Builders of automated guided vehicles buy their driven wheels ready to bolt on. Our dealers ask for a compact unit that carries, drives, steers and brakes one corner of a low transport vehicle. It must fit under a flat load deck, so height matters most. The vehicle stands still while the wheel turns on the spot, then moves off sideways. It works two shifts a day indoors, on dry concrete with dust and wet patches, at 0 to 40 °C.

The servo drives and safety controller are in the vehicle. They need a straight-ahead reference and a signal before steering travel ends. The wheel must be held when power fails. Some builders add their own steering encoder (36 mm pilot, four M6 on 52 mm), so leave a place for one. Dealers must be able to replace motors and brake from catalogues, and change a tyre with the steering left on the vehicle.

We expect to sell 400 a year at a middle price. We turn, mill, cut gears, weld and assemble. Foundries, forges, sheet-metal shops, moulders, printing bureaus, heat treaters and platers are within reach.

| Item | Target or limit |
|---|---|
| Wheel load | 1,000 kg |
| Supply | 48 V; motors rated for 1,900 W together |
| Tyre, as dealers stock it | 270 × 80 mm |
| Travel speed | at least 1.2 m/s |
| Continuous tractive force | at least 800 N |
| Steering | at least ±100° at 80°/s, standing, fully loaded |
| Holding force at the tread, power off | at least 1,500 N |
| Floor to chassis face | at most 420 mm |
| Above chassis face, leads excepted | at most 10 mm |
| Swept radius about steering axis | at most 250 mm |
| Ground clearance beside the tyre | at least 40 mm |
| Mass | at most 70 kg |
| Chassis interface | twelve M10 screws on 245 mm, centring bore 214 mm |

## Design

**What the wheel has to do**

The tyre pushes up with 9,810 N. I also take a steady sideways skid with half of that, 4,905 N, at the floor. The hardest steering case is turning the loaded tyre at standstill. With a breakaway friction of 0.6 and a mean arm of 25 mm in the contact patch, that takes 0.6 × 9,810 × 0.025 = 147 N·m.

Driving needs 800 N × 1.2 m/s = 960 W at the floor, or 1,130 W at 85 % efficiency. Steering at 80°/s needs 147 × 1.4 = 205 W, or about 240 W at the motor. Catalogue servos of 1,500 W and 400 W cover both and use exactly the 1,900 W allowed.

**Keeping it under the deck**

A traction motor standing over the wheel is the familiar layout. The tyre reaches 270 mm and a 1.5 kW motor is 118 mm long, so the stack is at 388 mm before any bevel gear, bearing or running clearance. Only 430 mm is available. I lay the motor on the axle instead. The reducer is built on to the wheel's far side, partly inside the rim, and the brake stands beyond it. Above the tyre there is then only a cast saddle, a 12 mm plate and the slewing ring, and the chassis face comes out at 365 mm.

The steering motor could sit on the vehicle and drive a toothed turning ring. Each builder would then have to provide a second mounting at an exact centre distance. I fix the toothed ring to the chassis and let the motor ride on the plate, so its pinion walks round the ring. Everything stays in one swept circle.

The leads need the middle of the steering axis, which rules out a central post. I use a four-point race with forty 12 mm balls on 186 mm. In the skid the moment at the race is 4,905 × 0.343 = 1,680 N·m. That moment and the wheel load together put about 1.6 kN on the worst ball, before the side force itself, which still has to be added. Both rings are 42CrMo4, turned, with hardened and ground races.

**Turning a loaded tyre on the spot**

Two planetary stages of 7:1 and a 108:27 final mesh give 196:1. The 1.27 N·m motor then delivers 1.27 × 196 × 0.85 = 211 N·m, or 1.44 times the scrub torque, at 3,000 / 196 = 15.3 rpm, which is 92°/s. A worm would hold its angle without power. At 50 % efficiency, though, the same motor and ratio would give 124 N·m, which is too little. The planetary gears can be driven backwards, so without power a moving vehicle could swerve. The servo therefore has a holding brake of 1.3 N·m, which gives 1.3 × 196 = 255 N·m against the tyre's 147. With it the motor is 128 mm long and ends 56 mm above the floor.

At three times rated torque the final mesh carries 634 / 0.135 = 4.7 kN. Module 2.5 over 26 mm of face gives about 190 MPa at the tooth root. The pinion is case-hardened 16MnCr5. It overhangs its gearbox, so the output shaft runs in two 32907 tapered bearings back to back. I estimate 12 kN on the upper one at peak, still to be tested.

Steering works over ±120°. The limit sensors drop out at 121°, and a 16 mm hardened pin meets the ends of its slot at 125°. A third sensor reads a flag at straight ahead.

An open mesh would put fingers at risk while the unit is fitted and tried, before the vehicle's body guards it. A cover on the main plate encloses the pinion. Its 2 mm lid lies 2 mm above the pinion and 2 mm below the chassis face. The flag sweeps past the pinion, so it passes through a 6 mm slit in the cover's wall. Where the ring's teeth run in, 10 mm stays open above the plate, about 25 mm from the mesh. ISO 13857 asks for 80 mm behind such a slot. The cover needs a 5.5 mm sill there, which leaves 4.5 mm and is not in the model yet.

**A reducer built on to the wheel**

At 3,000 rpm one planetary stage of these gears, with its carrier held, gives 4.67:1 and over 9 m/s. I use two stages in one ring gear. The first carrier drives the second sun, the second carrier is fixed to the spindle, and the ring turns the wheel. The ratio is 4.67 × 6.67 = 31.1. That gives 96 rpm, 1.36 m/s and 4.8 × 31.1 × 0.85 = 127 N·m, or 940 N at the tread.

The motor drives a shaft through the hollow spindle to the first sun. A brake acting directly on the wheel would need 1,500 × 0.135 = 203 N·m. On the far end of this shaft a size 08 spring-applied brake of 8 N·m gives 249 N·m at the wheel.

Suns and planets are hobbed from 16MnCr5 and case hardened. The ring gear is broached in tempered 42CrMo4. The wheel runs on two 32912 tapered bearings set by a nut, and a pin in the fixed carrier locks that nut.

**Holding the axle from both sides**

One cast arm on the motor side could carry the load alone, but it would flex. In the skid its neck, 132 × 20 mm, sees about 1,640 N·m over 36 mm of free length. That tilts the axle by 1.64×10⁶ × 36 / (170,000 × 88,000) = 0.004 rad, or 0.30 mm across the 77 mm brake lining. The brake has only 0.2 mm of air.

So I make a fork. The wheel's end disc runs in a 6910 bearing in the brake plate, which hangs from the main plate by a side plate. The bearing floats axially, and the side plate's dowels sit in two slots in line. Along them the leg centres itself on the bearing before its screws are tightened.

**Making 400 a year**

That number does not pay for large dies. The arm, hub and rim are sand cast in ductile iron and machined. Plates are laser cut, then milled where they locate something. Round parts are turned. The two lead clamps and the pinion's cover are printed in PA12. Only the ball spacers justify a mould, at 38 × 400 = 15,200 a year. A specialist casts the polyurethane tread on to our rim.

**Leads**

Eight leads come down through a 66 mm grommet on the steering axis and run in a trough over the tyre. Clamps under the plate hold them. From these clamps they need 700 mm of free length, in a loop above the grommet, before the vehicle clamps them, which gives 120 / 0.7 = 171° per metre at full lock. They are rated for 180°. A slip ring would block the passage and add wear for a motion that never completes a turn.

**Assembly and tyre changes**

The slewing ring, steering gearmotor and traction unit are built separately. The gearmotor and ring go on the main plate, then the pinion and its cover, then the leads. The traction unit comes up last on four dowels. Four M10 and two M8 screws from below hold it. For a tyre change its leads are freed and those six screws let it drop out, while the ring, plate and steering drive stay on the vehicle. Loose, its 36 kg would fall on whoever works below. So each dealer gets a cradle for a lift table, still to be modelled, which takes the weight before the screws are loosened. The tyre stands between two chocks, and blocks 69 mm high under the motor and 77 mm high under the brake plate keep the unit from tipping. On the bench the brake and second leg come off before the rim.

**Check against the brief**

- Wheel load 1,000 kg: the tread is rated at 1,200 kg at 6 km/h. The complete unit is to be tested.
- Supply and power: met for the two motors, 48 V and 1,900 W at their shafts. Their drives take about 51 A at that load. The two brakes and the sensors also need 24 V from the vehicle, which the brief does not list. The buyer must confirm it, or I add a converter.
- Tyre: missed. The size is right, 270 × 80 mm, but dealers must stock it bonded to our rim, which is not the tyre they hold now.
- Speed: met, 1.36 m/s against 1.2.
- Tractive force: not shown. Of 940 N at the tread, 140 N is left for rolling resistance, 1.4 % of the wheel load, and polyurethane can take more. The tread's figure is needed before release; the speed leaves room for a 13 % higher ratio.
- Steering: met by calculation, ±120° at 92°/s, with 211 N·m against 147. Rougher floors would use up the margin.
- Holding force: met by calculation, 249 / 0.135 = 1,840 N against 1,500.
- Height: met, 365 mm against 420. The centring collar stands 4 mm above the face, of 10 allowed.
- Swept radius: met, about 220 mm against 250, at the steering gearbox's adapter.
- Ground clearance: met on a new, unloaded tyre, 44 mm against 40 under the heads of the wheel screws, 51 mm under the arm and 56 mm under the steering motor. Squash and wear together may take only 4 mm, so the permitted wear must be worked out.
- Mass: I set out with 55 kg. The pieces add up to nearer 64 kg, because of the large wheel and the fork. Both are under 70 kg; to be weighed.
- Chassis interface, encoder seat, straight-ahead reference and signal before the end of travel: met, with twelve M10 on 245 mm, a 36 mm bore with four M6 on 52 mm, the flag, and a signal 4° before the stop. The 214 mm collar's fit is still to be toleranced.
- Catalogue motors and brake, and tyre change with the steering in place: met, with 80 and 130 frames, a size 08 brake and six screws.
- Dust, wet patches, temperature and two-shift life: to be tested.
- Price: not costed.

The weakest point is the 6910. I estimate 10 kN on it in the skid, against a static rating of 11.8 kN. Its life has to be calculated, and a larger bearing drawn if that falls short. The wheel's gear case has no breather because it turns, so its seals must take the pressure as it warms, which I have yet to work out.

The tyre holds up the release. I have to ask the buyer whether dealers will stock our tyred rim, or whether the rim must seat the tyre they have. In that case the tyre's bore and the way it is held have to be worked out, and the model that follows does not have such a rim.

design.py (build123d, millimetres) builds the pieces and their assembly, and ends with product, the parts list, where each made piece names the folder of its shop programs. Its other words: bodies: what moves as one, the first standing still; joins: how the copies of a body hold; joints: a tree, each at 0 in the pose drawn; couples: gears, screws, belts and cables; cables: drawn only; order: each copy with the way it comes from, and how far; show: about six seconds of the product at work; stands: false if it is held, hung or bolted down; mounted: what a wall, door or bench holds; planet: wheels on a carrier; part_of: the larger machine; in_place: wound, tied or threaded where it sits; carries: the load of its use; yearly: how many are made in a year; spec: the ratings, loads, sizes and flows of such a product; drives: what moves each axis; tools: tool points with their payload; tolerances: datums, sizes and fits that matter, by piece. Part 1 of 3:

FILE: design.py
"""Horizontal AGV drive-and-steer wheel: 1,000 kg wheel load, 48 V, 270 x 80 tyre."""

import math
from collections import namedtuple

from build123d import *


# ---------------------------------------------------------------- kinds of size
Gear = namedtuple("Gear", "module teeth shift backlash tip")
# Outlines of (diameter, z) or (diameter, z, chamfer) with z rising; grooves are (floor diameter, from z, to z).
Turned = namedtuple("Turned", "outside inside grooves", defaults=((), ()))
# kind: drill, tap or ream. at: the mouths. way: where they look. head: a counterbore (diameter, depth) or a countersink's diameter. pitch: of a fine thread.
Holes = namedtuple("Holes", "kind d depth at way through head pitch", defaults=("+Z", False, None, None))
# Slots for a dowel of diameter d: the middles of their upper ends, and the angle from x at which they lie.
Slots = namedtuple("Slots", "d depth at angle")
KeySeat = namedtuple("KeySeat", "width length shaft middle")
Taper = namedtuple("Taper", "bore outside width cup")
# The three windows of a planet carrier with two cheeks: where the first looks, how far from the axis they begin, their width, the z of their two faces,
# the carrier's diameter, and how far from the axis the set screw beside each window meets its planet's pin.
Windows = namedtuple("Windows", "turn floor wide low high d pin")
# A strain relief under the main plate: its x, the y of its two screws, and each lead's diameter and y.
Comb = namedtuple("Comb", "x screws leads")
Servo = namedtuple("Servo", "side flat corner flange case length pilot pilot_high pcd hole shaft shaft_long stator core rotor front rear wall")

WAYS = {"+X": (1, 0, 0), "-X": (-1, 0, 0), "+Y": (0, 1, 0), "-Y": (0, -1, 0), "+Z": (0, 0, 1), "-Z": (0, 0, -1)}
PITCH = {3: 0.5, 4: 0.7, 5: 0.8, 6: 1, 8: 1.25, 10: 1.5}
CLEAR = {3: 3.4, 4: 4.5, 5: 5.5, 6: 6.6, 8: 9, 10: 11}
CAP_HEAD = {3: 5.5, 4: 7, 5: 8.5, 6: 10, 8: 13, 10: 16}
SOCKET = {3: 2.5, 4: 3, 5: 4, 6: 5, 8: 6, 10: 8}
SINK = 2.24  # ISO 10642 head, in diameters
KEYWAY_DEPTH = {4: (2.5, 1.8)}  # DIN 6885: in the shaft, in the hub
PRESSURE_ANGLE = 20
PILOT_PLAY, RUN_PLAY, PRESS, BEARING_GRIP = 0.05, 0.03, 0.03, 0.01
SEAT_N7, SEAT_P7 = 0.02, 0.04  # how much a bearing's seat is under size
END_PLAY, SPLINE_PLAY, SPLINE_FIT, THRUST_T = 0.3, 0.08, 0.04, 1  # a spline floats with its play, and centres on its flanks with its fit
NUT_PITCH, WINDOW_ROUND, PIN_SCREW, PIN_SCREW_UP = 1.5, 6, (3, 5), 3
DOWEL_GRIP = 0.02  # a dowel is pressed into a hole from an undersize reamer, and slides in its H7 mate
DOWEL_PLAY, DOWEL_TRAVEL, DOWEL_POSITION = 0.03, 1, 0.02  # across a slot or in one of several round holes; along a slot; the zone that such round holes keep
EDGE_BREAK, MOUTH_BREAK = 0.5, 0.3  # on milled edges; at the mouths of holes and the ends of teeth


def polar(radius, angle):
    return radius * math.cos(math.radians(angle)), radius * math.sin(math.radians(angle))


def bolt_circle(pcd, count, start, z, centre=(0, 0)):
    spots = [polar(pcd / 2, start + 360 * k / count) for k in range(count)]
    return [(centre[0] + x, centre[1] + y, z) for x, y in spots]


def moved_to(points, z):
    return [(x, y, z) for x, y, _ in points]


def heading(start, end):
    return math.degrees(math.atan2(end[1] - start[1], end[0] - start[0]))


# ---------------------------------------------------------------- main sizes
WHEEL_D, WHEEL_W, TYRE_EDGE = 270, 80, 3
AXLE_Z = WHEEL_D / 2
PLATE_Z, PLATE_T = 308, 12
DECK_Z = PLATE_Z + PLATE_T
STEER_RANGE, LIMIT_ANGLE, STOP_ANGLE = 120, 121, 125  # the limit sensors drop out past the range and before the stop
PINION_AT, ENCODER_AT = (-122, -120), (-122, 120)
GEARBOX_TURN = 45

SLEW_GEAR = Gear(2.5, 108, 0.5, 0.1, 277.5)
PINION = Gear(2.5, 27, 0.5, 0.1, 74.4)
STEER_SUN = Gear(1, 12, 0.35, 0.05, 14.6)
STEER_PLANET = Gear(1, 30, -0.35, 0.05, 31.3)
STEER_ANNULUS = Gear(1, 72, -0.35, -0.05, 73.8)  # the shape of its tooth spaces
DRIVE_SUN = Gear(1.5, 18, 0, 0.07, 30)
DRIVE_PLANET = Gear(1.5, 33, 0, 0.07, 52.5)
DRIVE_ANNULUS = Gear(1.5, 84, 0, -0.07, 129.75)  # the shape of its tooth spaces
STEER_ANNULUS_BORE, DRIVE_ANNULUS_BORE = 69.8, 123.6
STEER_ORBIT = STEER_SUN.module * (STEER_SUN.teeth + STEER_PLANET.teeth)
DRIVE_ORBIT = DRIVE_SUN.module * (DRIVE_SUN.teeth + DRIVE_PLANET.teeth)
MESH_RATIO = SLEW_GEAR.teeth / PINION.teeth
STEER_STAGE = 1 + STEER_ANNULUS.teeth / STEER_SUN.teeth
STEER_RATIO = MESH_RATIO * STEER_STAGE**2
DRIVE_STAGE = DRIVE_ANNULUS.teeth / DRIVE_SUN.teeth
DRIVE_RATIO = DRIVE_STAGE * (DRIVE_STAGE + 2)
MOTOR_RPM, STEER_MOTOR_NM, DRIVE_MOTOR_NM, OVERLOAD, EFFICIENCY = 3000, 1.27, 4.8, 3, 0.85

# Bearings and seals as bore, outside and width
B6001, B6003, B6004, B6005, B6205, B6903, B6910 = (12, 28, 8), (17, 35, 10), (20, 42, 12), (25, 47, 12), (25, 52, 15), (17, 30, 7), (50, 72, 12)
T32907, T32912 = Taper(35, 55, 14, 11.5), Taper(60, 85, 17, 14)
HK1012, HK1212 = (10, 14, 12), (12, 18, 12)
SLEW_SEAL, OUTPUT_SEAL, HUB_SEAL, SPINDLE_SEAL, DISC_SEAL, V_RING = (184.5, 194, 4), (45, 58, 5), (70, 90, 7), (20, 30, 7), (12, 24, 6), (11.6, 18.5, 5.5)


def nut_relief(d, face):
    """The run-out of a lock nut's thread; it reaches under the bearing, whose face lies at that z."""
    return d - 2.3, face - NUT_PITCH, face + NUT_PITCH


# ---------------------------------------------------------------- slewing ring; z = 0 on top of the main plate
RING_LOW, TEETH_LOW, INNER_TOP, MOUNT_FACE, COLLAR_TOP = 7, 10, 39, 45, 49
RING_D, COLLAR_D, COLLAR_BORE, INNER_BORE, INNER_PILOT, TIP_CORNER = 265, 214, 203, 124, 132, 0.6
RACE_D, RACE_Z, RACE_GAP, BALL_D, BALLS = 186, 23, 1.5, 12, 40  # four-point race
RACE_R, RACE_OFFSET = 6.3, 0.19  # gothic arch
RACE_HALF = math.sqrt(RACE_R**2 - (RACE_GAP / 2 + RACE_OFFSET) ** 2) - RACE_OFFSET
SPACER_D, SPACER_W, SPACER_WEB = 10.5, 6, 2.6
SEAL_GROOVE, SEAL_FOOT = 200, 2  # each seal's foot is wedged in a groove
SEAL_Z = (RING_LOW + SLEW_SEAL[2], INNER_TOP - SLEW_SEAL[2])
OUTER_RING = Turned(
    [(RING_D, RING_LOW, 0.5), (RING_D, TEETH_LOW), (SLEW_GEAR.tip, TEETH_LOW, TIP_CORNER), (SLEW_GEAR.tip, INNER_TOP, TIP_CORNER), (RING_D, INNER_TOP),
     (RING_D, MOUNT_FACE, 0.6), (COLLAR_D, MOUNT_FACE), (COLLAR_D, COLLAR_TOP, 0.6)],
    [(SLEW_SEAL[1], RING_LOW, 0.5), (SLEW_SEAL[1], SEAL_Z[0]), (RACE_D + RACE_GAP, SEAL_Z[0]), (RACE_D + RACE_GAP, SEAL_Z[1]), (SLEW_SEAL[1], SEAL_Z[1]),
     (SLEW_SEAL[1], INNER_TOP + 2, 0.5), (COLLAR_BORE, INNER_TOP + 2), (COLLAR_BORE, COLLAR_TOP, 0.6)],
    [(SEAL_GROOVE, SEAL_Z[0] - SEAL_FOOT, SEAL_Z[0]), (SEAL_GROOVE, SEAL_Z[1], SEAL_Z[1] + SEAL_FOOT)])
CHASSIS_HOLES = Holes("tap", 10, 15, bolt_circle(245, 12, 0, MOUNT_FACE), head=10 + 2 * MOUTH_BREAK)
STOP_R, PLATE_STOP, STOP_SLOT_W, STOP_SLOT_DEEP = 112, (16, 26), 17, 8  # a hardened pin runs in a slot under the ring and nests in its ends
LIMIT_R, LIMIT_SPREAD, LIMIT_TOP = 127, 17, 6
LIMIT_RECESS_R, LIMIT_RECESS_ANGLE = 121, 180 - LIMIT_ANGLE - LIMIT_SPREAD  # at the limit, its end stands over the middle of a sensor's face
LIMIT_RECESS_END = 3.5  # the degrees that each of its round ends takes up
FLAG_W, FLAG_T, FLAG_ROUND, FLAG_ROOT, FLAG_TIP = 12, 3, 4, 122, 149
FLAG_SCREW_HOLE = Holes("tap", 4, 6.5, [(-128, 0, TEETH_LOW)], "-Z")
FLAG_HOLE = Holes("drill", CLEAR[4], FLAG_T, moved_to(FLAG_SCREW_HOLE.at, RING_LOW), "-Z", True, 4 * SINK)
INNER_RING = Turned(
    [(INNER_PILOT - PILOT_PLAY, -3, 0.5), (INNER_PILOT - PILOT_PLAY, 0), (RACE_D - RACE_GAP, 0, 0.8), (RACE_D - RACE_GAP, INNER_TOP, 0.5)],
    [(INNER_BORE, -3, 0.5), (INNER_BORE, INNER_TOP, 0.8)])
INNER_BOLT_HOLES = Holes("drill", CLEAR[10], INNER_TOP, bolt_circle(152, 8, 22.5, INNER_TOP), "+Z", True, (18, 10.5))
BRACKET_PCD = 154
BRACKET_TAPS = Holes("tap", 6, 9, bolt_circle(BRACKET_PCD, 4, 45, INNER_TOP))
FILL_D, PLUG_FROM, PLUG_TO, PLUG_PIN_R, PLUG_PIN = 13, 63, 90.5, 78, (6, 28)
PLUG_RELIEF = 0.3  # the race is eased across the plug
FILL_HOLE = Holes("ream", FILL_D, (RACE_D - RACE_GAP - INNER_BORE) / 2 + 0.5, [(0, (RACE_D - RACE_GAP) / 2, RACE_Z)], "+Y", True)
PLUG_PIN_HOLE = Holes("ream", PLUG_PIN[0] - DOWEL_GRIP, INNER_TOP, [(0, PLUG_PIN_R, INNER_TOP)], "+Z", True)  # open below, so that the pin can be driven out
PLUG_PULL_TAP = Holes("tap", 5, 6, [(0, 0, PLUG_FROM)], "-Z")
GREASE_R = 82  # from a nipple under the main plate, up the inner ring and out between the balls' two tracks
GREASE_RISER = Holes("drill", 4, RACE_Z + 3, [(GREASE_R, 0, 0)], "-Z")
GREASE_DUCT = Holes("drill", 3, (RACE_D - RACE_GAP) / 2 - GREASE_R, [((RACE_D - RACE_GAP) / 2, 0, RACE_Z)], "+X")
FILL_PLUG = Turned([(FILL_D - RUN_PLAY, PLUG_FROM, 0.5), (FILL_D - RUN_PLAY, PLUG_TO, 0.3)])
PLUG_CROSS_HOLE = Holes("ream", PLUG_PIN[0], FILL_D, [(FILL_D / 2, 0, PLUG_PIN_R)], "+X", True)
BRACKET_T, BRACKET_HUB, BRACKET_HOLE, BRACKET_ROOT, BRACKET_TIP, BRACKET_BLEND = 3, 110, 74, 22, 7, 8
TIE_HOLE, TIE_PCD, TIE_SPREAD = 3, 98, 3.5
GROMMET_BORE, GROMMET_D, GROMMET_LIP = 66, 86, 4

# ---------------------------------------------------------------- main plate; z = 0 at its underside
PLATE_R, LOBE_R, FAR_CORNER_R, LOBE_BLEND, PLATE_EDGE = 162.5, 47, 45, 20, 0.6
GEARBOX_PILOT, GEARBOX_PCD, ENCODER_BORE = 68, 80, 36
ZERO_SENSOR_AT, SENSOR_D = (-145, -FLAG_W / 2), 8  # straight ahead, the flag's edge stands over the middle of its face
BEAM_Y, SIDE_X, SIDE_SCREW_Y, SIDE_DOWEL_Y = 83, -83, 66, 46
GEARBOX_SCREW_HOLES = Holes("drill", CLEAR[6], PLATE_T, bolt_circle(GEARBOX_PCD, 4, 0, PLATE_T, PINION_AT), "+Z", True, (11, 6.2))
ENCODER_TAPS = Holes("tap", 6, PLATE_T, bolt_circle(52, 4, 0, PLATE_T, ENCODER_AT), "+Z", True)
GUARD_TAPS = Holes("tap", 6, PLATE_T, [(x, y, PLATE_T) for x in (-41, 41) for y in (-148, 148)], "+Z", True)
INNER_RING_TAPS = Holes("tap", 10, PLATE_T, moved_to(INNER_BOLT_HOLES.at, PLATE_T), "+Z", True)
# Six screws from below hold the whole traction unit: for a change of tyre it drops out, and ring, plate and steering drive stay on the vehicle
CARRIER_TAPS = Holes("tap", 10, PLATE_T, [(x, y, PLATE_T) for x in (-58, 55) for y in (-BEAM_Y, BEAM_Y)], "+Z", True)
CARRIER_DOWEL = (8, 20)
# One round hole places the carrier, and a slot that points at it sets the carrier square
CARRIER_DOWELS_AT = [(21, -BEAM_Y, PLATE_T), (-21, BEAM_Y, PLATE_T)]
PLATE_DOWEL_HOLE = Holes("ream", CARRIER_DOWEL[0], PLATE_T, CARRIER_DOWELS_AT[:1], "+Z", True)
PLATE_CARRIER_SLOT = Slots(CARRIER_DOWEL[0], PLATE_T, CARRIER_DOWELS_AT[1:], heading(*CARRIER_DOWELS_AT))
SIDE_PLATE_TAPS = Holes("tap", 8, PLATE_T, [(SIDE_X, y, PLATE_T) for y in (-SIDE_SCREW_Y, SIDE_SCREW_Y)], "+Z", True)
# Two slots in line set the side plate square to the axle; along them it centres on the support bearing before its screws are tightened
PLATE_SIDE_SLOTS = Slots(CARRIER_DOWEL[0], PLATE_T, [(SIDE_X, y, PLATE_T) for y in (-SIDE_DOWEL_Y, SIDE_DOWEL_Y)], 90)
NIPPLE_TAP = Holes("tap", 6, PLATE_T, moved_to(GREASE_RISER.at, PLATE_T), "+Z", True)  # DIN 71412 M6
TRACTION_COMB = Comb(100, (-39, -3), [(12, -16), (7, -29)])
STEERING_COMB = Comb(SIDE_X, (-27, 27), [(9, 0), (7, -10), (4.5, 14.5), (3.5, -17.5), (3.5, 20.5), (3.5, 8.5)])
COMB_W, COMB_H, COMB_END, COMB_BITE = 14, 16, 6, 0.3  # the grooves are shallower than the leads
COMB_TAPS = Holes("tap", 5, PLATE_T, [(comb.x, y, PLATE_T) for comb in (TRACTION_COMB, STEERING_COMB) for y in comb.screws], "+Z", True)
PLATE_STOP_HOLE = Holes("ream", PLATE_STOP[0] - DOWEL_GRIP, PLATE_T, [(-STOP_R, 0, PLATE_T)], "+Z", True)
LIMIT_SENSORS_AT = [polar(LIMIT_R, 180 + a) for a in (LIMIT_SPREAD, -LIMIT_SPREAD)]
SENSOR_HOLES = Holes("drill", 8.2, PLATE_T, [(x, y, PLATE_T) for x, y in (*LIMIT_SENSORS_AT, ZERO_SENSOR_AT)], "+Z", True)
# The pinion's cover stands on the main plate, with z = 0 on top of it; the ring's teeth and the flag run through its open side
MESH_COVER_D, MESH_COVER_WALL, MESH_COVER_LID, MESH_COVER_GAP = 83, 2.5, (INNER_TOP + 2, INNER_TOP + 4), 1.5
MESH_COVER_FOOT = (22, 3)
MESH_COVER_HOLES = Holes("drill", CLEAR[6], MESH_COVER_FOOT[1], [(PINION_AT[0] + x, PINION_AT[1] + y, MESH_COVER_FOOT[1]) for x, y in ((41, -28), (-28, 41))], "+Z", True)
MESH_COVER_TAPS = Holes("tap", 6, PLATE_T, moved_to(MESH_COVER_HOLES.at, PLATE_T), "+Z", True)
PLATE_HOLES = (GEARBOX_SCREW_HOLES, MESH_COVER_TAPS, ENCODER_TAPS, GUARD_TAPS, INNER_RING_TAPS, CARRIER_TAPS, SIDE_PLATE_TAPS, PLATE_STOP_HOLE, SENSOR_HOLES, NIPPLE_TAP, COMB_TAPS)
SENSOR_END, NUT_T = -14, 4

# ---------------------------------------------------------------- steering gearbox; z = 0 at the underside of the main plate
GEARBOX_D, GEARBOX_SPIGOT, SEAM_Z, FLANGE_LOW, BODY_LOW, NECK_LOW, CONE_LOW, ADAPTER_LOW = 90, 75, -12, -19, -76, -85, -93, -124
ADAPTER_CORNERS = 122
PINION_LOW, PINION_TEETH_LOW, PINION_FLOOR, PINION_TOP, PINION_HUB, PINION_RECESS = 18.5, 25, 43.5, 51, 38, 45
OUTPUT_SPLINE, OUTPUT_SPLINE_LOW, OUTPUT_NECK, PINION_BORE = Gear(1, 25, 0, 0.05, 26.6), 33, 22.2, 23.2  # under the middle of the pinion's teeth; the hob runs out in the neck
PINION_SPLINE = OUTPUT_SPLINE._replace(backlash=OUTPUT_SPLINE.backlash - SPLINE_FIT, tip=OUTPUT_SPLINE.tip + 0.3)
STEER_SPLINE_BORE, DRIVE_SPLINE_BORE = 11.8, 26  # clear of the suns' root fillets
UPPER_CONE_Z, LOWER_CONE_Z = 7, -24  # back faces of two tapered bearings, back to back; the upper takes 12 kN at peak torque
INPUT_BEARING_Z, OUTPUT_SEAT, INPUT_SEAT = -91, T32907.outside - SEAT_P7, B6005[1] - SEAT_N7
STEER_CARRIER_D, STEER_CARRIER_T, STEER_PLANET_W, STEER_SUN_L, INPUT_SUN_L = 60, 7, 14, 25.5, 26.9  # the input sun carries the first stage and holds its planets clear of the adapter's spigot
STEER_STAGE_Z = (-59, -32)  # the faces under which the first and the second planets run
PINION_BLANK = Turned(
    [(PINION_HUB, PINION_LOW, 0.5), (PINION_HUB, PINION_TEETH_LOW), (PINION.tip, PINION_TEETH_LOW, 0.6), (PINION.tip, PINION_TOP, 0.6)],
    [(PINION_SPLINE.tip + 0.6, PINION_LOW, 0.6), (PINION_SPLINE.tip + 0.6, OUTPUT_SPLINE_LOW - 1), (PINION_BORE, OUTPUT_SPLINE_LOW - 1), (PINION_BORE, PINION_FLOOR),
     (PINION_RECESS, PINION_FLOOR), (PINION_RECESS, PINION_TOP, 0.8)])
DISC_T = 4
RETAINING_DISC = Turned([(30, 0, 0.3), (30, DISC_T, 0.4)], [(CLEAR[6], 0), (CLEAR[6], DISC_T - (6 * SINK - CLEAR[6]) / 2), (6 * SINK, DISC_T)])
FLANGE_NOSE, CUP_FACES = FLANGE_LOW - 3, (LOWER_CONE_Z + T32907.width, UPPER_CONE_Z - T32907.width)
GEARBOX_FLANGE = Turned(
    [(GEARBOX_SPIGOT - PILOT_PLAY, FLANGE_NOSE, 0.4), (GEARBOX_SPIGOT - PILOT_PLAY, FLANGE_LOW), (GEARBOX_D, FLANGE_LOW, 0.3), (GEARBOX_D, 0, 0.5),
     (GEARBOX_PILOT - PILOT_PLAY, 0), (GEARBOX_PILOT - PILOT_PLAY, PLATE_T, 0.4)],
    [(OUTPUT_SEAT, FLANGE_NOSE, 0.5), (OUTPUT_SEAT, CUP_FACES[0]), (50, CUP_FACES[0]), (50, CUP_FACES[1]), (OUTPUT_SEAT, CUP_FACES[1]), (OUTPUT_SEAT, UPPER_CONE_Z, 0.4),
     (OUTPUT_SEAL[1], UPPER_CONE_Z), (OUTPUT_SEAL[1], PLATE_T, 0.5)],
    [(GEARBOX_D - 0.8, SEAM_Z - 0.5, SEAM_Z + 0.5)])
TIE_PCD_GEARBOX, GEARBOX_DOWEL = 82, (4, 12)
FLANGE_MOUNT_TAPS = Holes("tap", 6, 12.5, bolt_circle(GEARBOX_PCD, 4, -GEARBOX_TURN, 0))
FLANGE_TIE_TAPS = Holes("tap", 4, 13, bolt_circle(TIE_PCD_GEARBOX, 4, 60, FLANGE_LOW), "-Z")
GEARBOX_DOWELS_AT, FLANGE_SLOT_DEEP = bolt_circle(TIE_PCD_GEARBOX, 2, 0, FLANGE_LOW), 6.5
FLANGE_SLOTS = Slots(GEARBOX_DOWEL[0], FLANGE_SLOT_DEEP, moved_to(GEARBOX_DOWELS_AT, FLANGE_LOW + FLANGE_SLOT_DEEP), 0)  # radial: the spigot centres the ring, the dowels bear its torque
GEARBOX_RING = Turned(
    [(GEARBOX_D, BODY_LOW, 0.3), (GEARBOX_D, FLANGE_LOW, 0.3)],
    [(GEARBOX_SPIGOT, BODY_LOW, 0.3), (GEARBOX_SPIGOT, BODY_LOW + 2.5), (STEER_ANNULUS_BORE, BODY_LOW + 2.5), (STEER_ANNULUS_BORE, FLANGE_NOSE - 0.5),
     (GEARBOX_SPIGOT, FLANGE_NOSE - 0.5), (GEARBOX_SPIGOT, FLANGE_LOW, 0.3)])
BODY_TIE_HOLES = Holes("drill", CLEAR[4], FLANGE_LOW - BODY_LOW, FLANGE_TIE_TAPS.at, "+Z", True)
BODY_DOWEL_HOLES = Holes("ream", GEARBOX_DOWEL[0] - DOWEL_GRIP, 6, GEARBOX_DOWELS_AT)
# 80 frame servo: pilot 70, 4 M6 on 90, shaft 19
STEER_MOTOR = Servo(side=80, flat=26, corner=106, flange=8, case=113, length=128, pilot=70, pilot_high=3, pcd=90, hole=6.6, shaft=19, shaft_long=35,
                    stator=70, core=(22, 52), rotor=38, front=B6004, rear=B6001, wall=64)
STEER_BRAKE = (18, STEER_MOTOR.stator - 16, 32)  # the servo's holding brake, behind its rear bearing, is drawn as one ring
ADAPTER = Turned(
    [(ADAPTER_CORNERS, ADAPTER_LOW, 1), (ADAPTER_CORNERS, CONE_LOW), (GEARBOX_D + 0.4, NECK_LOW), (GEARBOX_D - 0.4, NECK_LOW), (GEARBOX_D - 0.4, BODY_LOW, 0.3),
     (GEARBOX_SPIGOT - PILOT_PLAY, BODY_LOW), (GEARBOX_SPIGOT - PILOT_PLAY, BODY_LOW + 2, 0.4)],
    [(STEER_MOTOR.pilot, ADAPTER_LOW, 0.5), (STEER_MOTOR.pilot, ADAPTER_LOW + 4), (54, ADAPTER_LOW + 4), (54, INPUT_BEARING_Z - 2), (INPUT_SEAT, INPUT_BEARING_Z - 2, 0.5),
     (INPUT_SEAT, INPUT_BEARING_Z + B6005[2]), (42, INPUT_BEARING_Z + B6005[2]), (42, BODY_LOW), (66, BODY_LOW), (66, BODY_LOW + 2)])
TIE_SEAT = -88
ADAPTER_TIE_HOLES = Holes("drill", CLEAR[4], BODY_LOW - ADAPTER_LOW, moved_to(FLANGE_TIE_TAPS.at, ADAPTER_LOW), "-Z", True, (8, TIE_SEAT - ADAPTER_LOW))
ADAPTER_MOTOR_TAPS = Holes("tap", 6, 14, bolt_circle(STEER_MOTOR.pcd, 4, 45, ADAPTER_LOW), "-Z")
PINCH_Y, PINCH_Z, CAP_D = -16, -106.5, 17.5
ADAPTER_KEY_HOLE = Holes("drill", 15, 32, [(-GEARBOX_D / 2, PINCH_Y, PINCH_Z)], "-X", True)
CLAMP_D, CLAMP_LOW, CLAMP_COLLAR, CLAMP_TOP, CLAMP_SLIT, CLAMP_SAW, CLAMP_SAW_AT = 46, -114, -100, -76, 1.5, 40, (-27.5, -107.5)
CLAMP_FLOOR, SEALING_D, SEALING_T = -86, 17, 2  # the disc keeps the grease in and carries the input sun
SEALING_DISC = Turned([(SEALING_D + 0.05, 0, 0.3), (SEALING_D + 0.05, SEALING_T, 0.3)])
INPUT_CLAMP = Turned(
    [(CLAMP_D, CLAMP_LOW, 0.5), (CLAMP_D, CLAMP_COLLAR, 0.5), (30, CLAMP_COLLAR), (30, INPUT_BEARING_Z, 0.3), (B6005[0] + BEARING_GRIP, INPUT_BEARING_Z), (B6005[0] + BEARING_GRIP, CLAMP_TOP, 0.8)],
    [(STEER_MOTOR.shaft, CLAMP_LOW, 0.5), (STEER_MOTOR.shaft, CLAMP_FLOOR - SEALING_T), (SEALING_D, CLAMP_FLOOR - SEALING_T), (SEALING_D, CLAMP_FLOOR),
     (STEER_SPLINE_BORE, CLAMP_FLOOR), (STEER_SPLINE_BORE, CLAMP_TOP)])
PINCH_SEAT, PINCH_NOTCH = 7, 10
PINCH_CLEAR = Holes("drill", CLEAR[5], CLAMP_D / 2, [(-CLAMP_D / 2, PINCH_Y, PINCH_Z)], "-X", True, (PINCH_NOTCH, CLAMP_D / 2 - PINCH_SEAT))
PINCH_TAP = Holes("tap", 5, 19, [(CLAMP_SLIT / 2, PINCH_Y, PINCH_Z)], "-X", True)
OUTPUT_TOP, OUTPUT_CAGE_BORE, CHEEK_T = PINION_FLOOR - 0.5, 20, 4.4
OUTPUT_WINDOWS = Windows(0, 4, 42, STEER_STAGE_Z[1] - STEER_PLANET_W - 2 * END_PLAY, STEER_STAGE_Z[1], 66, (STEER_ORBIT + HK1012[0]) / 2)
OUTPUT_LOW = OUTPUT_WINDOWS.low - CHEEK_T
OUTPUT_SHAFT = Turned(
    [(OUTPUT_WINDOWS.d, OUTPUT_LOW, 0.5), (OUTPUT_WINDOWS.d, LOWER_CONE_Z, 0.5), (T32907.bore + BEARING_GRIP, LOWER_CONE_Z), (T32907.bore + BEARING_GRIP, CUP_FACES[0] + 1),
     (T32907.bore - BEARING_GRIP, CUP_FACES[0] + 2), (T32907.bore - BEARING_GRIP, UPPER_CONE_Z - 1), (T32907.bore, UPPER_CONE_Z), (T32907.bore, PINION_LOW, 1),
     (OUTPUT_SPLINE.tip, PINION_LOW), (OUTPUT_SPLINE.tip, OUTPUT_TOP, 0.8)],
    [(OUTPUT_CAGE_BORE, OUTPUT_LOW, 0.5), (OUTPUT_CAGE_BORE, OUTPUT_WINDOWS.high), (0, OUTPUT_WINDOWS.high), (0, OUTPUT_TOP)],
    [nut_relief(T32907.bore, UPPER_CONE_Z), (OUTPUT_NECK, PINION_LOW, OUTPUT_SPLINE_LOW)])
# The nut, M35 x 1.5, is run up until the bearings drag with 0.5 N m and is locked by its set screw; the output seal runs on its neck
OUTPUT_NUT_D, OUTPUT_NUT_LOW, OUTPUT_NUT_TOP = 54, PLATE_T + 0.5, PINION_LOW - 0.5
OUTPUT_NUT = Turned([(OUTPUT_SEAL[0], UPPER_CONE_Z, 0.5), (OUTPUT_SEAL[0], OUTPUT_NUT_LOW), (OUTPUT_NUT_D, OUTPUT_NUT_LOW, 0.3), (OUTPUT_NUT_D, OUTPUT_NUT_TOP, 0.3)],
                    [(T32907.bore, UPPER_CONE_Z), (T32907.bore, OUTPUT_NUT_TOP)])
SPANNER_HOLES = Holes("drill", 4, 3, bolt_circle(46, 2, 90, OUTPUT_NUT_TOP))
NUT_SCREW = (3, 8)
NUT_SCREW_TAP = Holes("tap", NUT_SCREW[0], (OUTPUT_NUT_D - T32907.bore) / 2 + 1, [(OUTPUT_NUT_D / 2, 0, (OUTPUT_NUT_LOW + OUTPUT_NUT_TOP) / 2)], "+X", True)
OUTPUT_END_TAP = Holes("tap", 6, 14, [(0, 0, OUTPUT_TOP)])
STEER_PIN_D, DRIVE_PIN_D, PIN_SPIGOT_L, PIN_HEAD_T = 8.5, 10, 7, 1.5
OUTPUT_PIN, CAGE_PIN_GRIP = (HK1012[0], 24), 0.04  # the h6 pins of both output stages are pressed into two cheeks and locked by set screws
OUTPUT_PIN_HOLES = Holes("ream", OUTPUT_PIN[0] - CAGE_PIN_GRIP, OUTPUT_PIN[1], bolt_circle(STEER_ORBIT, 3, OUTPUT_WINDOWS.turn, OUTPUT_LOW), "-Z")
THRUST_DISC_D, THRUST_WASHER = 20, (17, 36)  # they keep each floating carrier off the sun that drives it


def carrier_blank(d, thick, bore, recess):
    return Turned([(d, 0, 0.5), (d, thick, 0.5)], [(recess + 0.6, 0), (recess + 0.6, THRUST_T), (bore, THRUST_T), (bore, thick)])


STEER_CARRIER = carrier_blank(STEER_CARRIER_D, STEER_CARRIER_T, STEER_SPLINE_BORE, THRUST_DISC_D)
STEER_CARRIER_HOLES = Holes("ream", STEER_PIN_D, STEER_CARRIER_T, bolt_circle(STEER_ORBIT, 3, 0, STEER_CARRIER_T), "+Z", True)
STEER_SPLINE = STEER_SUN._replace(backlash=STEER_SUN.backlash - SPLINE_PLAY, tip=STEER_SUN.tip + 0.3)  # the suns float in it
STEER_SUN_BLANK = Turned([(STEER_SUN.tip, 0, 0.4), (STEER_SUN.tip, STEER_SUN_L, 0.4)])
INPUT_SUN_BLANK = Turned([(STEER_SUN.tip, 0, 0.4), (STEER_SUN.tip, INPUT_SUN_L, 0.4)])
STEER_PLANET_BLANK = Turned([(STEER_PLANET.tip, 0, 0.3), (STEER_PLANET.tip, STEER_PLANET_W, 0.3)], [(HK1012[1] - SEAT_N7, 0, 0.4), (HK1012[1] - SEAT_N7, STEER_PLANET_W, 0.4)])


def planet_pin(spigot, journal, head, width):
    low = -width - 2 * END_PLAY
    return Turned([(head, low - PIN_HEAD_T, 0.3), (head, low), (journal, low), (journal, 0, 0.2), (spigot + PRESS, 0), (spigot + PRESS, PIN_SPIGOT_L, 0.5)])


STEER_PIN = planet_pin(STEER_PIN_D, HK1012[0], 17, STEER_PLANET_W)
RIB_FROM, RIB_PITCH, RIBS, RIB_GROOVE, RIB_END = 13, 2.7, 4, 1.4, 68
COVER_NOTCH, OUTLET_W, OUTLET_OUT, OUTLET_Z, OUTLET_PORTS = 13, 30, 54, (-87, -64), (-8, 8)
COVER_SCREWS, COVER_SCREW_D = [(36.5, 22.5), (-22.5, 36.5), (-36.5, -22.5), (22.5, -36.5)], 6
OUTLET_SCREWS, OUTLET_SCREW_D, OUTLET_SEAT = [(x, z) for x in (-13, 13) for z in (-70.5, -84.5)], 4, 50

# ---------------------------------------------------------------- traction; z runs along the axle from the wheel's middle toward the motor, y is up
CARRIER_TOP, BRIDGE_LOW, BRIDGE_HALF, BRIDGE_END = PLATE_Z - AXLE_Z, 108, 95, -70
ARM_OUT, ARM_IN, PAD_Z, ARM_R, ARM_HALF, NECK_HALF, PAD_D, ARM_BORE = 65, 45, 43, 84, 73, 66, 144, 70
ARCH_R, ARCH_ROOT, TROUGH_R, TROUGH_HALF, CAST_ROUND, DRAFT, CAST_STOCK = 141, 3, 148, 72, 5, 1, 3
# 130 frame servo: pilot 110, 4 M8 on 145, shaft 22
DRIVE_MOTOR = Servo(side=130, flat=42, corner=170, flange=11, case=114, length=118, pilot=110, pilot_high=5, pcd=145, hole=9, shaft=22, shaft_long=45,
                    stator=116, core=(28, 75), rotor=64, front=B6205, rear=B6003, wall=90)
PANEL_HALF, PANEL_R, GLAND_AT = 27, 63, [(145, -29), (168, -29)]
GLAND_FLATS, GLAND_H = (18, 22), 21  # M16 for the encoder lead, M20 for the power lead
REAR_SCREWS = [(61, 37), (-37, 61), (-61, -37), (37, -61)]
SPINDLE_PCD, SPINDLE_FLANGE_Z, SPINDLE_NOSE, SPINDLE_END = 126, 33, -24, 47.5
INNER_CONE_Z, OUTER_CONE_Z = 24, -15  # back faces of the two wheel bearings
ARM_MOTOR_TAPS = Holes("tap", 8, 16, bolt_circle(DRIVE_MOTOR.pcd, 4, 45, ARM_OUT))
ARM_SPINDLE_TAPS = Holes("tap", 8, ARM_OUT - PAD_Z, bolt_circle(SPINDLE_PCD, 6, 30, ARM_OUT), "+Z", True)
BRIDGE_SEAT = 124
BRIDGE_HOLES = Holes("drill", CLEAR[10], CARRIER_TOP - BRIDGE_LOW + 2, [(y, BRIDGE_LOW - 2, x) for x, y, _ in CARRIER_TAPS.at], "-Y", True, (17, BRIDGE_SEAT - BRIDGE_LOW + 2))
COLLAR, COLLAR_Z, COLLAR_SCREW_Y, COLLAR_SEAT = (28, 48, 15), 44, 19, 5  # it closes the slit socket on the motor's plain shaft
COLLAR_KEY_HOLE = Holes("drill", 8, 47, [(ARM_HALF, COLLAR_SCREW_Y, COLLAR_Z + COLLAR[2] / 2)], "+X")
BRIDGE_DOWEL_HOLES = Holes("ream", CARRIER_DOWEL[0] - DOWEL_GRIP, 10, [(y, CARRIER_TOP, x) for x, y, _ in CARRIER_DOWELS_AT], "+Y")
SPINDLE_SEAL_Z = 5
SPINDLE = Turned(
    [(T32912.bore, SPINDLE_NOSE, 1), (T32912.bore, OUTER_CONE_Z), (T32912.bore - BEARING_GRIP, OUTER_CONE_Z + 1), (T32912.bore - BEARING_GRIP, INNER_CONE_Z),
     (HUB_SEAL[0], INNER_CONE_Z, 0.8), (HUB_SEAL[0], SPINDLE_FLANGE_Z), (PAD_D - 2, SPINDLE_FLANGE_Z, 0.8), (PAD_D - 2, PAD_Z, 0.5), (ARM_BORE - PILOT_PLAY, PAD_Z), (ARM_BORE - PILOT_PLAY, SPINDLE_END, 0.8)],
    [(B6903[1] + BEARING_GRIP, SPINDLE_NOSE, 0.4), (B6903[1] + BEARING_GRIP, SPINDLE_NOSE + B6903[2] + 0.1), (26, SPINDLE_NOSE + B6903[2] + 0.1),  # H7: the standing ring slides in
     (26, SPINDLE_SEAL_Z), (SPINDLE_SEAL[1], SPINDLE_SEAL_Z), (SPINDLE_SEAL[1], SPINDLE_SEAL_Z + SPINDLE_SEAL[2], 0.5), (42, SPINDLE_SEAL_Z + SPINDLE_SEAL[2]),
     (42, COLLAR_Z - 2), (56, COLLAR_Z - 2), (56, SPINDLE_END, 0.8)],
    [nut_relief(T32912.bore, OUTER_CONE_Z)])
SPINDLE_BOLT_HOLES = Holes("drill", CLEAR[8], PAD_Z - SPINDLE_FLANGE_Z, moved_to(ARM_SPINDLE_TAPS.at, SPINDLE_FLANGE_Z), "-Z", True)
NOSE_PCD, NOSE_DOWEL = 45, (8, 16)
NOSE_TAPS = Holes("tap", 8, 15, bolt_circle(NOSE_PCD, 3, 150, SPINDLE_NOSE), "-Z")
NOSE_DOWEL_HOLES = Holes("ream", NOSE_DOWEL[0] - DOWEL_GRIP, 10, bolt_circle(NOSE_PCD, 3, 90, SPINDLE_NOSE), "-Z")
# The nut, M60 x 1.5, is run up until the bearings drag with 1 N m. A pin in the fixed carrier locks it: 16 holes and the carrier's 3 places give steps of 0.03
WHEEL_NUT_D, WHEEL_NUT_LOW, LOCK_PCD, LOCK_PIN = 80, SPINDLE_NOSE + 1, 70, (4, 10)
WHEEL_NUT = Turned([(WHEEL_NUT_D, WHEEL_NUT_LOW, 0.5), (WHEEL_NUT_D, OUTER_CONE_Z, 0.5)], [(T32912.bore, WHEEL_NUT_LOW), (T32912.bore, OUTER_CONE_Z)])
WHEEL_NUT_HOLES = Holes("drill", LOCK_PIN[0] + 0.2, OUTER_CONE_Z - WHEEL_NUT_LOW, bolt_circle(LOCK_PCD, 16, 0, OUTER_CONE_Z), "+Z", True)
LOCK_PIN_HOLE = Holes("ream", LOCK_PIN[0] - DOWEL_GRIP, 4.5, moved_to(WHEEL_NUT_HOLES.at[5:6], SPINDLE_NOSE))
DRIVE_STAGE_Z, DRIVE_PLANET_W, DRIVE_CARRIER_D, DRIVE_CARRIER_T = (-58, -31), 14, 96, 7  # the faces beside which the first and the fixed planets run
FIXED_WINDOWS = Windows(90, 13, 64, DRIVE_STAGE_Z[1] - DRIVE_PLANET_W - 2 * END_PLAY, DRIVE_STAGE_Z[1], 100, (DRIVE_ORBIT + HK1212[0]) / 2)
FIXED_LOW, FIXED_CARRIER_T = FIXED_WINDOWS.low - CHEEK_T, SPINDLE_NOSE - DRIVE_STAGE_Z[1]
FIXED_CARRIER = Turned([(FIXED_WINDOWS.d, FIXED_LOW, 0.5), (FIXED_WINDOWS.d, SPINDLE_NOSE, 0.5)],
                       [(59, FIXED_LOW, 0.3), (59, FIXED_WINDOWS.high), (27, FIXED_WINDOWS.high, 0.3), (27, SPINDLE_NOSE, 0.3)])
FIXED_PIN = (HK1212[0], 26)
FIXED_PIN_HOLES = Holes("ream", FIXED_PIN[0] - CAGE_PIN_GRIP, FIXED_PIN[1], bolt_circle(DRIVE_ORBIT, 3, FIXED_WINDOWS.turn, SPINDLE_NOSE), "+Z", True)
FIXED_SCREW_HOLES = Holes("drill", CLEAR[8], FIXED_CARRIER_T, NOSE_TAPS.at, "+Z", True)
FIXED_DOWEL_HOLES = Holes("ream", NOSE_DOWEL[0] + DOWEL_PLAY, FIXED_CARRIER_T, NOSE_DOWEL_HOLES.at, "+Z", True)  # all three bear torque, in each of the carrier's places
DRIVE_CARRIER = carrier_blank(DRIVE_CARRIER_D, DRIVE_CARRIER_T, DRIVE_SPLINE_BORE, THRUST_WASHER[1])
DRIVE_CARRIER_HOLES = Holes("ream", DRIVE_PIN_D, DRIVE_CARRIER_T, bolt_circle(DRIVE_ORBIT, 3, 0, DRIVE_CARRIER_T), "+Z", True)
DRIVE_SPLINE = DRIVE_SUN._replace(backlash=DRIVE_SUN.backlash - SPLINE_PLAY, tip=29)  # the carrier floats on the second sun
SHAFT_D, SLEEVE_D, BRAKE_SHAFT_D = 12, 16, 11  # the keyed end is thinner than the seal's land, so that the lip passes it untouched
SHAFT_SPLINE, FIRST_SUN_BORE = Gear(0.8, 18, 0, 0.05, 15.2), 13.2  # its tips are turned down to a shoulder for the first sun
SUN_SPLINE = SHAFT_SPLINE._replace(backlash=SHAFT_SPLINE.backlash - SPLINE_FIT, tip=SHAFT_SPLINE.tip + 0.2)
FIRST_SUN = Turned([(DRIVE_SUN.tip, 0, 0.4), (DRIVE_SUN.tip, DRIVE_PLANET_W, 0.4)], [(FIRST_SUN_BORE, 0, 0.2), (FIRST_SUN_BORE, DRIVE_PLANET_W, 0.2)])
SECOND_SUN_L, STUB_D, STUB_L = 25.5, DRIVE_SPLINE.tip - 0.3, DRIVE_CARRIER_T - THRUST_T  # its tips are turned down to a shoulder for the carrier
SECOND_SUN = Turned([(STUB_D, 0, 0.4), (STUB_D, STUB_L), (DRIVE_SUN.tip, STUB_L), (DRIVE_SUN.tip, SECOND_SUN_L, 0.4)], [(SLEEVE_D + 0.5, 0, 0.4), (SLEEVE_D + 0.5, SECOND_SUN_L, 0.4)])
DRIVE_PLANET_BLANK = Turned([(DRIVE_PLANET.tip, 0, 0.4), (DRIVE_PLANET.tip, DRIVE_PLANET_W, 0.4)], [(HK1212[1] - SEAT_N7, 0, 0.4), (HK1212[1] - SEAT_N7, DRIVE_PLANET_W, 0.4)])
DRIVE_PIN = planet_pin(DRIVE_PIN_D, HK1212[0], 22, DRIVE_PLANET_W)
HUB_FACE, HUB_END, HUB_FLANGE_D, WHEEL_PCD, GEAR_SPIGOT, GEAR_BARREL, GEAR_FLANGE_T = -25, 32, 186, 168, 132, 152, 6
CUP_SEATS, CUP_BORE = (OUTER_CONE_Z + T32912.width, INNER_CONE_Z - T32912.width), T32912.outside - SEAT_P7
ORING, ORING_GROOVE, ORING_GROOVE_W, LEAD_IN = (129, 1.5), 129.6, 2.2, 1.5  # squeezed 20 %, after a lead-in of 18 degrees
HUB = Turned(
    [(GEAR_SPIGOT - PILOT_PLAY, -30, 0.5), (GEAR_SPIGOT - PILOT_PLAY, HUB_FACE), (HUB_FLANGE_D, HUB_FACE, 0.5), (HUB_FLANGE_D, -14, 1), (110, -14), (100, -9), (100, HUB_END, 1)],
    [(120, -30, 0.5), (120, -22), (CUP_BORE, -22, 0.8), (CUP_BORE, CUP_SEATS[0]), (79, CUP_SEATS[0]), (79, CUP_SEATS[1]), (CUP_BORE, CUP_SEATS[1]), (CUP_BORE, HUB_END - HUB_SEAL[2], 0.5),
     (HUB_SEAL[1], HUB_END - HUB_SEAL[2]), (HUB_SEAL[1], HUB_END, 0.8)],
    [(ORING_GROOVE, -29, -29 + ORING_GROOVE_W)])
HUB_WHEEL_TAPS = Holes("tap", 8, 11, bolt_circle(WHEEL_PCD, 8, 0, HUB_FACE), "-Z", True)
HUB_GEAR_TAPS = Holes("tap", 5, 11, bolt_circle(WHEEL_PCD, 4, 22.5, HUB_FACE), "-Z", True)
WEB_Z = HUB_FACE - GEAR_FLANGE_T
GEAR_END, TEETH_END, GEAR_D, DISC_FLANGE_T, FILL_Z = -79.5, -73, GEAR_BARREL - 2, 3.5, -53
RING_GEAR = Turned(
    [(GEAR_D, GEAR_END, 0.5), (GEAR_D, -43), (GEAR_BARREL - PILOT_PLAY, -41), (GEAR_BARREL - PILOT_PLAY, WEB_Z), (HUB_FLANGE_D, WEB_Z, 0.5), (HUB_FLANGE_D, HUB_FACE, 0.5)],
    [(GEAR_SPIGOT + 1, GEAR_END), (GEAR_SPIGOT, GEAR_END + LEAD_IN), (GEAR_SPIGOT, TEETH_END), (DRIVE_ANNULUS_BORE, TEETH_END), (DRIVE_ANNULUS_BORE, -30.5), (GEAR_SPIGOT, -30.5),
     (GEAR_SPIGOT, HUB_FACE - LEAD_IN), (GEAR_SPIGOT + 1, HUB_FACE)],
    [(131, FILL_Z - 5, FILL_Z + 5)])
GEAR_DISC_TAPS = Holes("tap", 4, 10, bolt_circle(140, 12, 15, GEAR_END), "-Z")
# Fill and drain, into the groove between the two stages: DIN 906 M8 x 1 taper plugs, sunk so that the rim passes over them
CASE_PLUG, CASE_PLUG_PITCH, CASE_PLUG_GRIP, CASE_PLUG_SINK = (8, 8), 1, 4, (9, 4.5)
FILL_TAPS = [Holes("tap", CASE_PLUG[0], 10, [(side * GEAR_D / 2, 0, FILL_Z)], way, True, CASE_PLUG_SINK, CASE_PLUG_PITCH) for side, way in ((1, "+X"), (-1, "-X"))]
GEAR_WHEEL_HOLES = Holes("drill", CLEAR[8], GEAR_FLANGE_T, moved_to(HUB_WHEEL_TAPS.at, WEB_Z), "-Z", True)
GEAR_SCREW_HOLES = Holes("drill", CLEAR[5], GEAR_FLANGE_T, moved_to(HUB_GEAR_TAPS.at, WEB_Z), "-Z", True, 5 * SINK)
# The end disc's boss runs in a bearing in the brake plate: the wheel stands in a fork, and brake and shaft keep one axis under load
DISC_BACK, DISC_Z, DISC_RIM = GEAR_END - DISC_FLANGE_T, -76.5, TEETH_END - 0.5
SUPPORT_Z, DISC_SEAL_Z = DISC_BACK - 1 - B6910[2], DISC_Z - B6001[2] - 1.5
DISC_BOSS_END = SUPPORT_Z - 0.5
END_DISC = Turned(
    [(B6910[0] + BEARING_GRIP, DISC_BOSS_END, 0.8), (B6910[0] + BEARING_GRIP, DISC_BACK - 1), (56, DISC_BACK - 1), (56, DISC_BACK), (GEAR_D, DISC_BACK, 0.2), (GEAR_D, GEAR_END, 0.2),
     (GEAR_SPIGOT - PILOT_PLAY, GEAR_END), (GEAR_SPIGOT - PILOT_PLAY, DISC_RIM, 0.4)],
    [(DISC_SEAL[1], DISC_BOSS_END, 0.8), (DISC_SEAL[1], DISC_SEAL_Z), (21, DISC_SEAL_Z), (21, DISC_Z - B6001[2]), (B6001[1] - SEAT_N7, DISC_Z - B6001[2]), (B6001[1] - SEAT_N7, DISC_Z, 0.4),
     (122, DISC_Z), (122, DISC_RIM, 0.5)],
    [(ORING_GROOVE, DISC_RIM - 1 - ORING_GROOVE_W, DISC_RIM - 1)])
DISC_SCREW_HOLES = Holes("drill", CLEAR[4], DISC_FLANGE_T, moved_to(GEAR_DISC_TAPS.at, DISC_BACK), "-Z", True, 4 * SINK)

RIM_D, RIM_BORE, BOND_COAT = 220, 202, 0.03
RIM = Turned(
    [(RIM_D, -WHEEL_W / 2), (RIM_D, WHEEL_W / 2)],
    [(GEAR_BARREL, -WHEEL_W / 2, 0.5), (GEAR_BARREL, WEB_Z, 0.8), (HUB_FLANGE_D + 4, WEB_Z), (RIM_BORE, WEB_Z + 8), (RIM_BORE, WHEEL_W / 2, 1)])
RIM_HOLES = Holes("drill", CLEAR[8], WEB_Z + WHEEL_W / 2, moved_to(HUB_WHEEL_TAPS.at, -WHEEL_W / 2), "-Z", True)
BRAKE_FACE, BRAKE_BACK, BRAKE_D, BRAKE_PCD, BRAKE_NOTCH, BRAKE_NOTCH_DEEP = -103, -143, 102, 90, 9, 7
BRAKE_STEP, BRAKE_CAP, BRAKE_BORE = (60, 1.5), (36, 4.5), 30
BRAKE_PLATE_T, LINING_T, ARMATURE_T, AIR_GAP, LINING_D = 4, 6, 4, 0.1, 77  # drawn released
LINING_Z = BRAKE_FACE - BRAKE_PLATE_T - AIR_GAP - LINING_T
MAGNET_Z = LINING_Z - AIR_GAP - ARMATURE_T
BRAKE_HUB_Z, BRAKE_HUB_L, BRAKE_SPLINE = -127, 22, Gear(1.25, 18, 0, 0.05, 25)
COIL, SPRING, SPRING_PCD = (46, 68, 15), (7, 14), 80  # the springs are 19 long when free
BRAKE_LEAD_D, BRAKE_TIE = 4.5, (-130, 46, AXLE_Z + 34)
BRAKE_BOLTS = bolt_circle(BRAKE_PCD, 3, 90, 0)
FIRST_SUN_FACE = DRIVE_STAGE_Z[0] - END_PLAY
FIRST_SUN_Z, SPLINE_END, SHAFT_END, CLIP_W = FIRST_SUN_FACE - DRIVE_PLANET_W, FIRST_SUN_FACE + 1.5, BRAKE_HUB_Z - 3.5, 1.1
SOCKET_D, SOCKET_LOW, SOCKET_FLOOR, SOCKET_END, SOCKET_SLIT = 30, 13, 18, COLLAR_Z + COLLAR[2], 22
INTERMEDIATE_SHAFT = Turned(
    [(BRAKE_SHAFT_D - BEARING_GRIP, SHAFT_END, 0.8), (BRAKE_SHAFT_D - BEARING_GRIP, BRAKE_FACE), (SHAFT_D - BEARING_GRIP, BRAKE_FACE + 2), (SHAFT_D - BEARING_GRIP, FIRST_SUN_Z),
     (SHAFT_SPLINE.tip, FIRST_SUN_Z, 0.4), (SHAFT_SPLINE.tip, FIRST_SUN_FACE), (SLEEVE_D, FIRST_SUN_FACE), (SLEEVE_D, SPINDLE_NOSE - 3.5), (B6903[0] + BEARING_GRIP, SPINDLE_NOSE - 3),
     (B6903[0] + BEARING_GRIP, SPINDLE_NOSE + B6903[2]), (SPINDLE_SEAL[0] - 1, SPINDLE_NOSE + B6903[2]), (SPINDLE_SEAL[0], SPINDLE_NOSE + B6903[2] + 2), (SPINDLE_SEAL[0], SOCKET_LOW),
     (SOCKET_D, SOCKET_LOW, 1), (SOCKET_D, COLLAR_Z), (COLLAR[0] - RUN_PLAY, COLLAR_Z), (COLLAR[0] - RUN_PLAY, SOCKET_END, 0.5)],
    [(0, SOCKET_FLOOR), (DRIVE_MOTOR.shaft, SOCKET_FLOOR), (DRIVE_MOTOR.shaft, SOCKET_END, 0.6)],
    [(16.2, SPINDLE_NOSE - CLIP_W, SPINDLE_NOSE), (11.5, FIRST_SUN_Z - CLIP_W, FIRST_SUN_Z), (10.5, BRAKE_HUB_Z + BRAKE_HUB_L, BRAKE_HUB_Z + BRAKE_HUB_L + CLIP_W),
     (10.5, BRAKE_HUB_Z - CLIP_W, BRAKE_HUB_Z), (12.2, SPLINE_END, SPLINE_END + 12)])
BRAKE_KEY = KeySeat(4, 20, BRAKE_SHAFT_D, BRAKE_HUB_Z + BRAKE_HUB_L / 2)  # DIN 6885 A
SIDE_HALF, SIDE_OUT, SIDE_SKIRT, SIDE_IN, SIDE_LOW, SIDE_STEP = 57, SIDE_X - 10, DISC_BACK - 2, SIDE_X + 10, 50, 80
WINDOW_HALF, WINDOW_LOW, WINDOW_R = 35, 120, 8  # cable window
MOUNT_FACE_Z = BRAKE_FACE - 2  # the brake is centred in a recess
UPPER_SCREWS, LOWER_SCREWS = [(x, 96, MOUNT_FACE_Z) for x in (-30, 30)], [(x, 63, MOUNT_FACE_Z) for x in (-30, 30)]
FOOT_HALF, FOOT_T = 75, 14
FOOT_HOLES = Holes("drill", CLEAR[8], FOOT_T, [(y, CARRIER_TOP - FOOT_T, x) for x, y, _ in SIDE_PLATE_TAPS.at], "-Y", True)
FOOT_DOWEL_HOLES = BRIDGE_DOWEL_HOLES._replace(at=[(y, CARRIER_TOP, x) for x, y, _ in PLATE_SIDE_SLOTS.at])
SIDE_DOWEL_HOLES = Holes("ream", NOSE_DOWEL[0] - DOWEL_GRIP, 10, [(x, 100, SIDE_OUT) for x in (-SIDE_DOWEL_Y, SIDE_DOWEL_Y)], "-Z")
SIDE_UPPER_TAPS = Holes("tap", 10, SIDE_IN - SIDE_OUT, moved_to(UPPER_SCREWS, SIDE_OUT), "-Z", True)
SIDE_LOWER_TAPS = Holes("tap", 8, SIDE_SKIRT - SIDE_OUT, moved_to(LOWER_SCREWS, SIDE_OUT), "-Z", True)
MOUNT_T, MOUNT_TOP, MOUNT_CORNER, MOUNT_STEP = SIDE_OUT - MOUNT_FACE_Z, 113, 8, SIDE_LOW - 1
MOUNT_WALL, MOUNT_RELIEF, SUPPORT_FLOOR = BRAKE_FACE + 3.5, 64, SUPPORT_Z - 1  # the support bearing floats along its H7 seat
MOUNT_SHAFT_HOLE = Holes("ream", 14, SIDE_SKIRT - MOUNT_FACE_Z, [(0, 0, SIDE_SKIRT)], "+Z", True)  # the datum of both faces
MOUNT_DOWEL_HOLE = Holes("ream", NOSE_DOWEL[0], 7, SIDE_DOWEL_HOLES.at[:1])
MOUNT_SLOT = Slots(NOSE_DOWEL[0], MOUNT_DOWEL_HOLE.depth, SIDE_DOWEL_HOLES.at[1:], heading(*SIDE_DOWEL_HOLES.at))  # it points at the round hole
MOUNT_DRAIN = Holes("drill", 3, SIDE_HALF - MOUNT_RELIEF / 2 + 1, [(0, -SIDE_HALF, MOUNT_WALL + 1.5)], "-Y")  # for what the V-ring throws off, ahead of the brake
MOUNT_UPPER_HOLES = Holes("drill", CLEAR[10], MOUNT_T, UPPER_SCREWS, "-Z", True, 10 * SINK)
MOUNT_LOWER_HOLES = Holes("drill", CLEAR[8], MOUNT_T, LOWER_SCREWS, "-Z", True, 8 * SINK)
MOUNT_BRAKE_TAPS = Holes("tap", 5, 9, moved_to(BRAKE_BOLTS, BRAKE_FACE), "-Z")

LOW, HIGH = (Align.CENTER, Align.CENTER, Align.MIN), (Align.CENTER, Align.CENTER, Align.MAX)


# ---------------------------------------------------------------- sketches and features
def broken(outline, start, end):
    """An outline with its chamfers cut; start and end are the diameters to which its end faces run."""
    ring = [(start, outline[0][1]), *outline, (end, outline[-1][1])]
    points = []
    for before, corner, after in zip(ring, ring[1:], ring[2:]):
        if len(corner) == 2:
            points.append(corner)
            continue
        for other in (before, after):
            run = math.hypot((other[0] - corner[0]) / 2, other[1] - corner[1])
            points.append(tuple(c + (o - c) * corner[2] / run for c, o in zip(corner[:2], other)))
    return points


def outlines(shape):
    outside = broken(shape.outside, 0, 0)
    inside = broken(shape.inside, shape.outside[0][0], shape.outside[-1][0]) if shape.inside else []
    return outside, inside


def is_inner_groove(shape, groove):
    _, low, high = groove
    wall = lambda line: next((a[0] for a, b in zip(line, line[1:]) if a[1] <= (low + high) / 2 <= b[1]), 0)
    return abs(wall(shape.inside) - groove[0]) < abs(wall(shape.outside) - groove[0])


def radial_face(points):
    return Face(Wire.make_polygon([(d / 2, 0, z) for d, z in points]))


def half_section(shape):
    outside, inside = outlines(shape)
    low, high = outside[0][1], outside[-1][1]
    if not inside:
        inside = [(0, low), (0, high)]
    elif inside[0][1] > low:
        inside = [(0, low), *inside]
    face = radial_face(outside + inside[::-1])
    for groove in shape.grooves:
        floor, start, end = groove
        mouth = floor + (-12 if is_inner_groove(shape, groove) else 12)
        face -= radial_face([(floor, start), (mouth, start), (mouth, end), (floor, end)])
    return face


def race_section(side):
    """The gothic groove of the outer (1) or the inner (-1) ring."""
    arches = [Face(Wire.make_circle(RACE_R, Plane((RACE_D / 2 - side * RACE_OFFSET, 0, RACE_Z + up * RACE_OFFSET), (1, 0, 0), (0, -1, 0)))) for up in (1, -1)]
    return arches[0].intersect(arches[1]).faces()[0]


def half_tooth(gear, radius):
    """Half the angle that a tooth fills at that radius, in degrees."""
    alpha = math.radians(PRESSURE_ANGLE)
    base = gear.module * gear.teeth / 2 * math.cos(alpha)
    at = math.acos(min(base / radius, 1))
    thick = math.pi / 2 + 2 * gear.shift * math.tan(alpha) - gear.backlash / gear.module
    return math.degrees(thick / gear.teeth + math.tan(alpha) - alpha - math.tan(at) + at)


def root_radius(gear):
    return gear.module * (gear.teeth / 2 + gear.shift - 1.25)
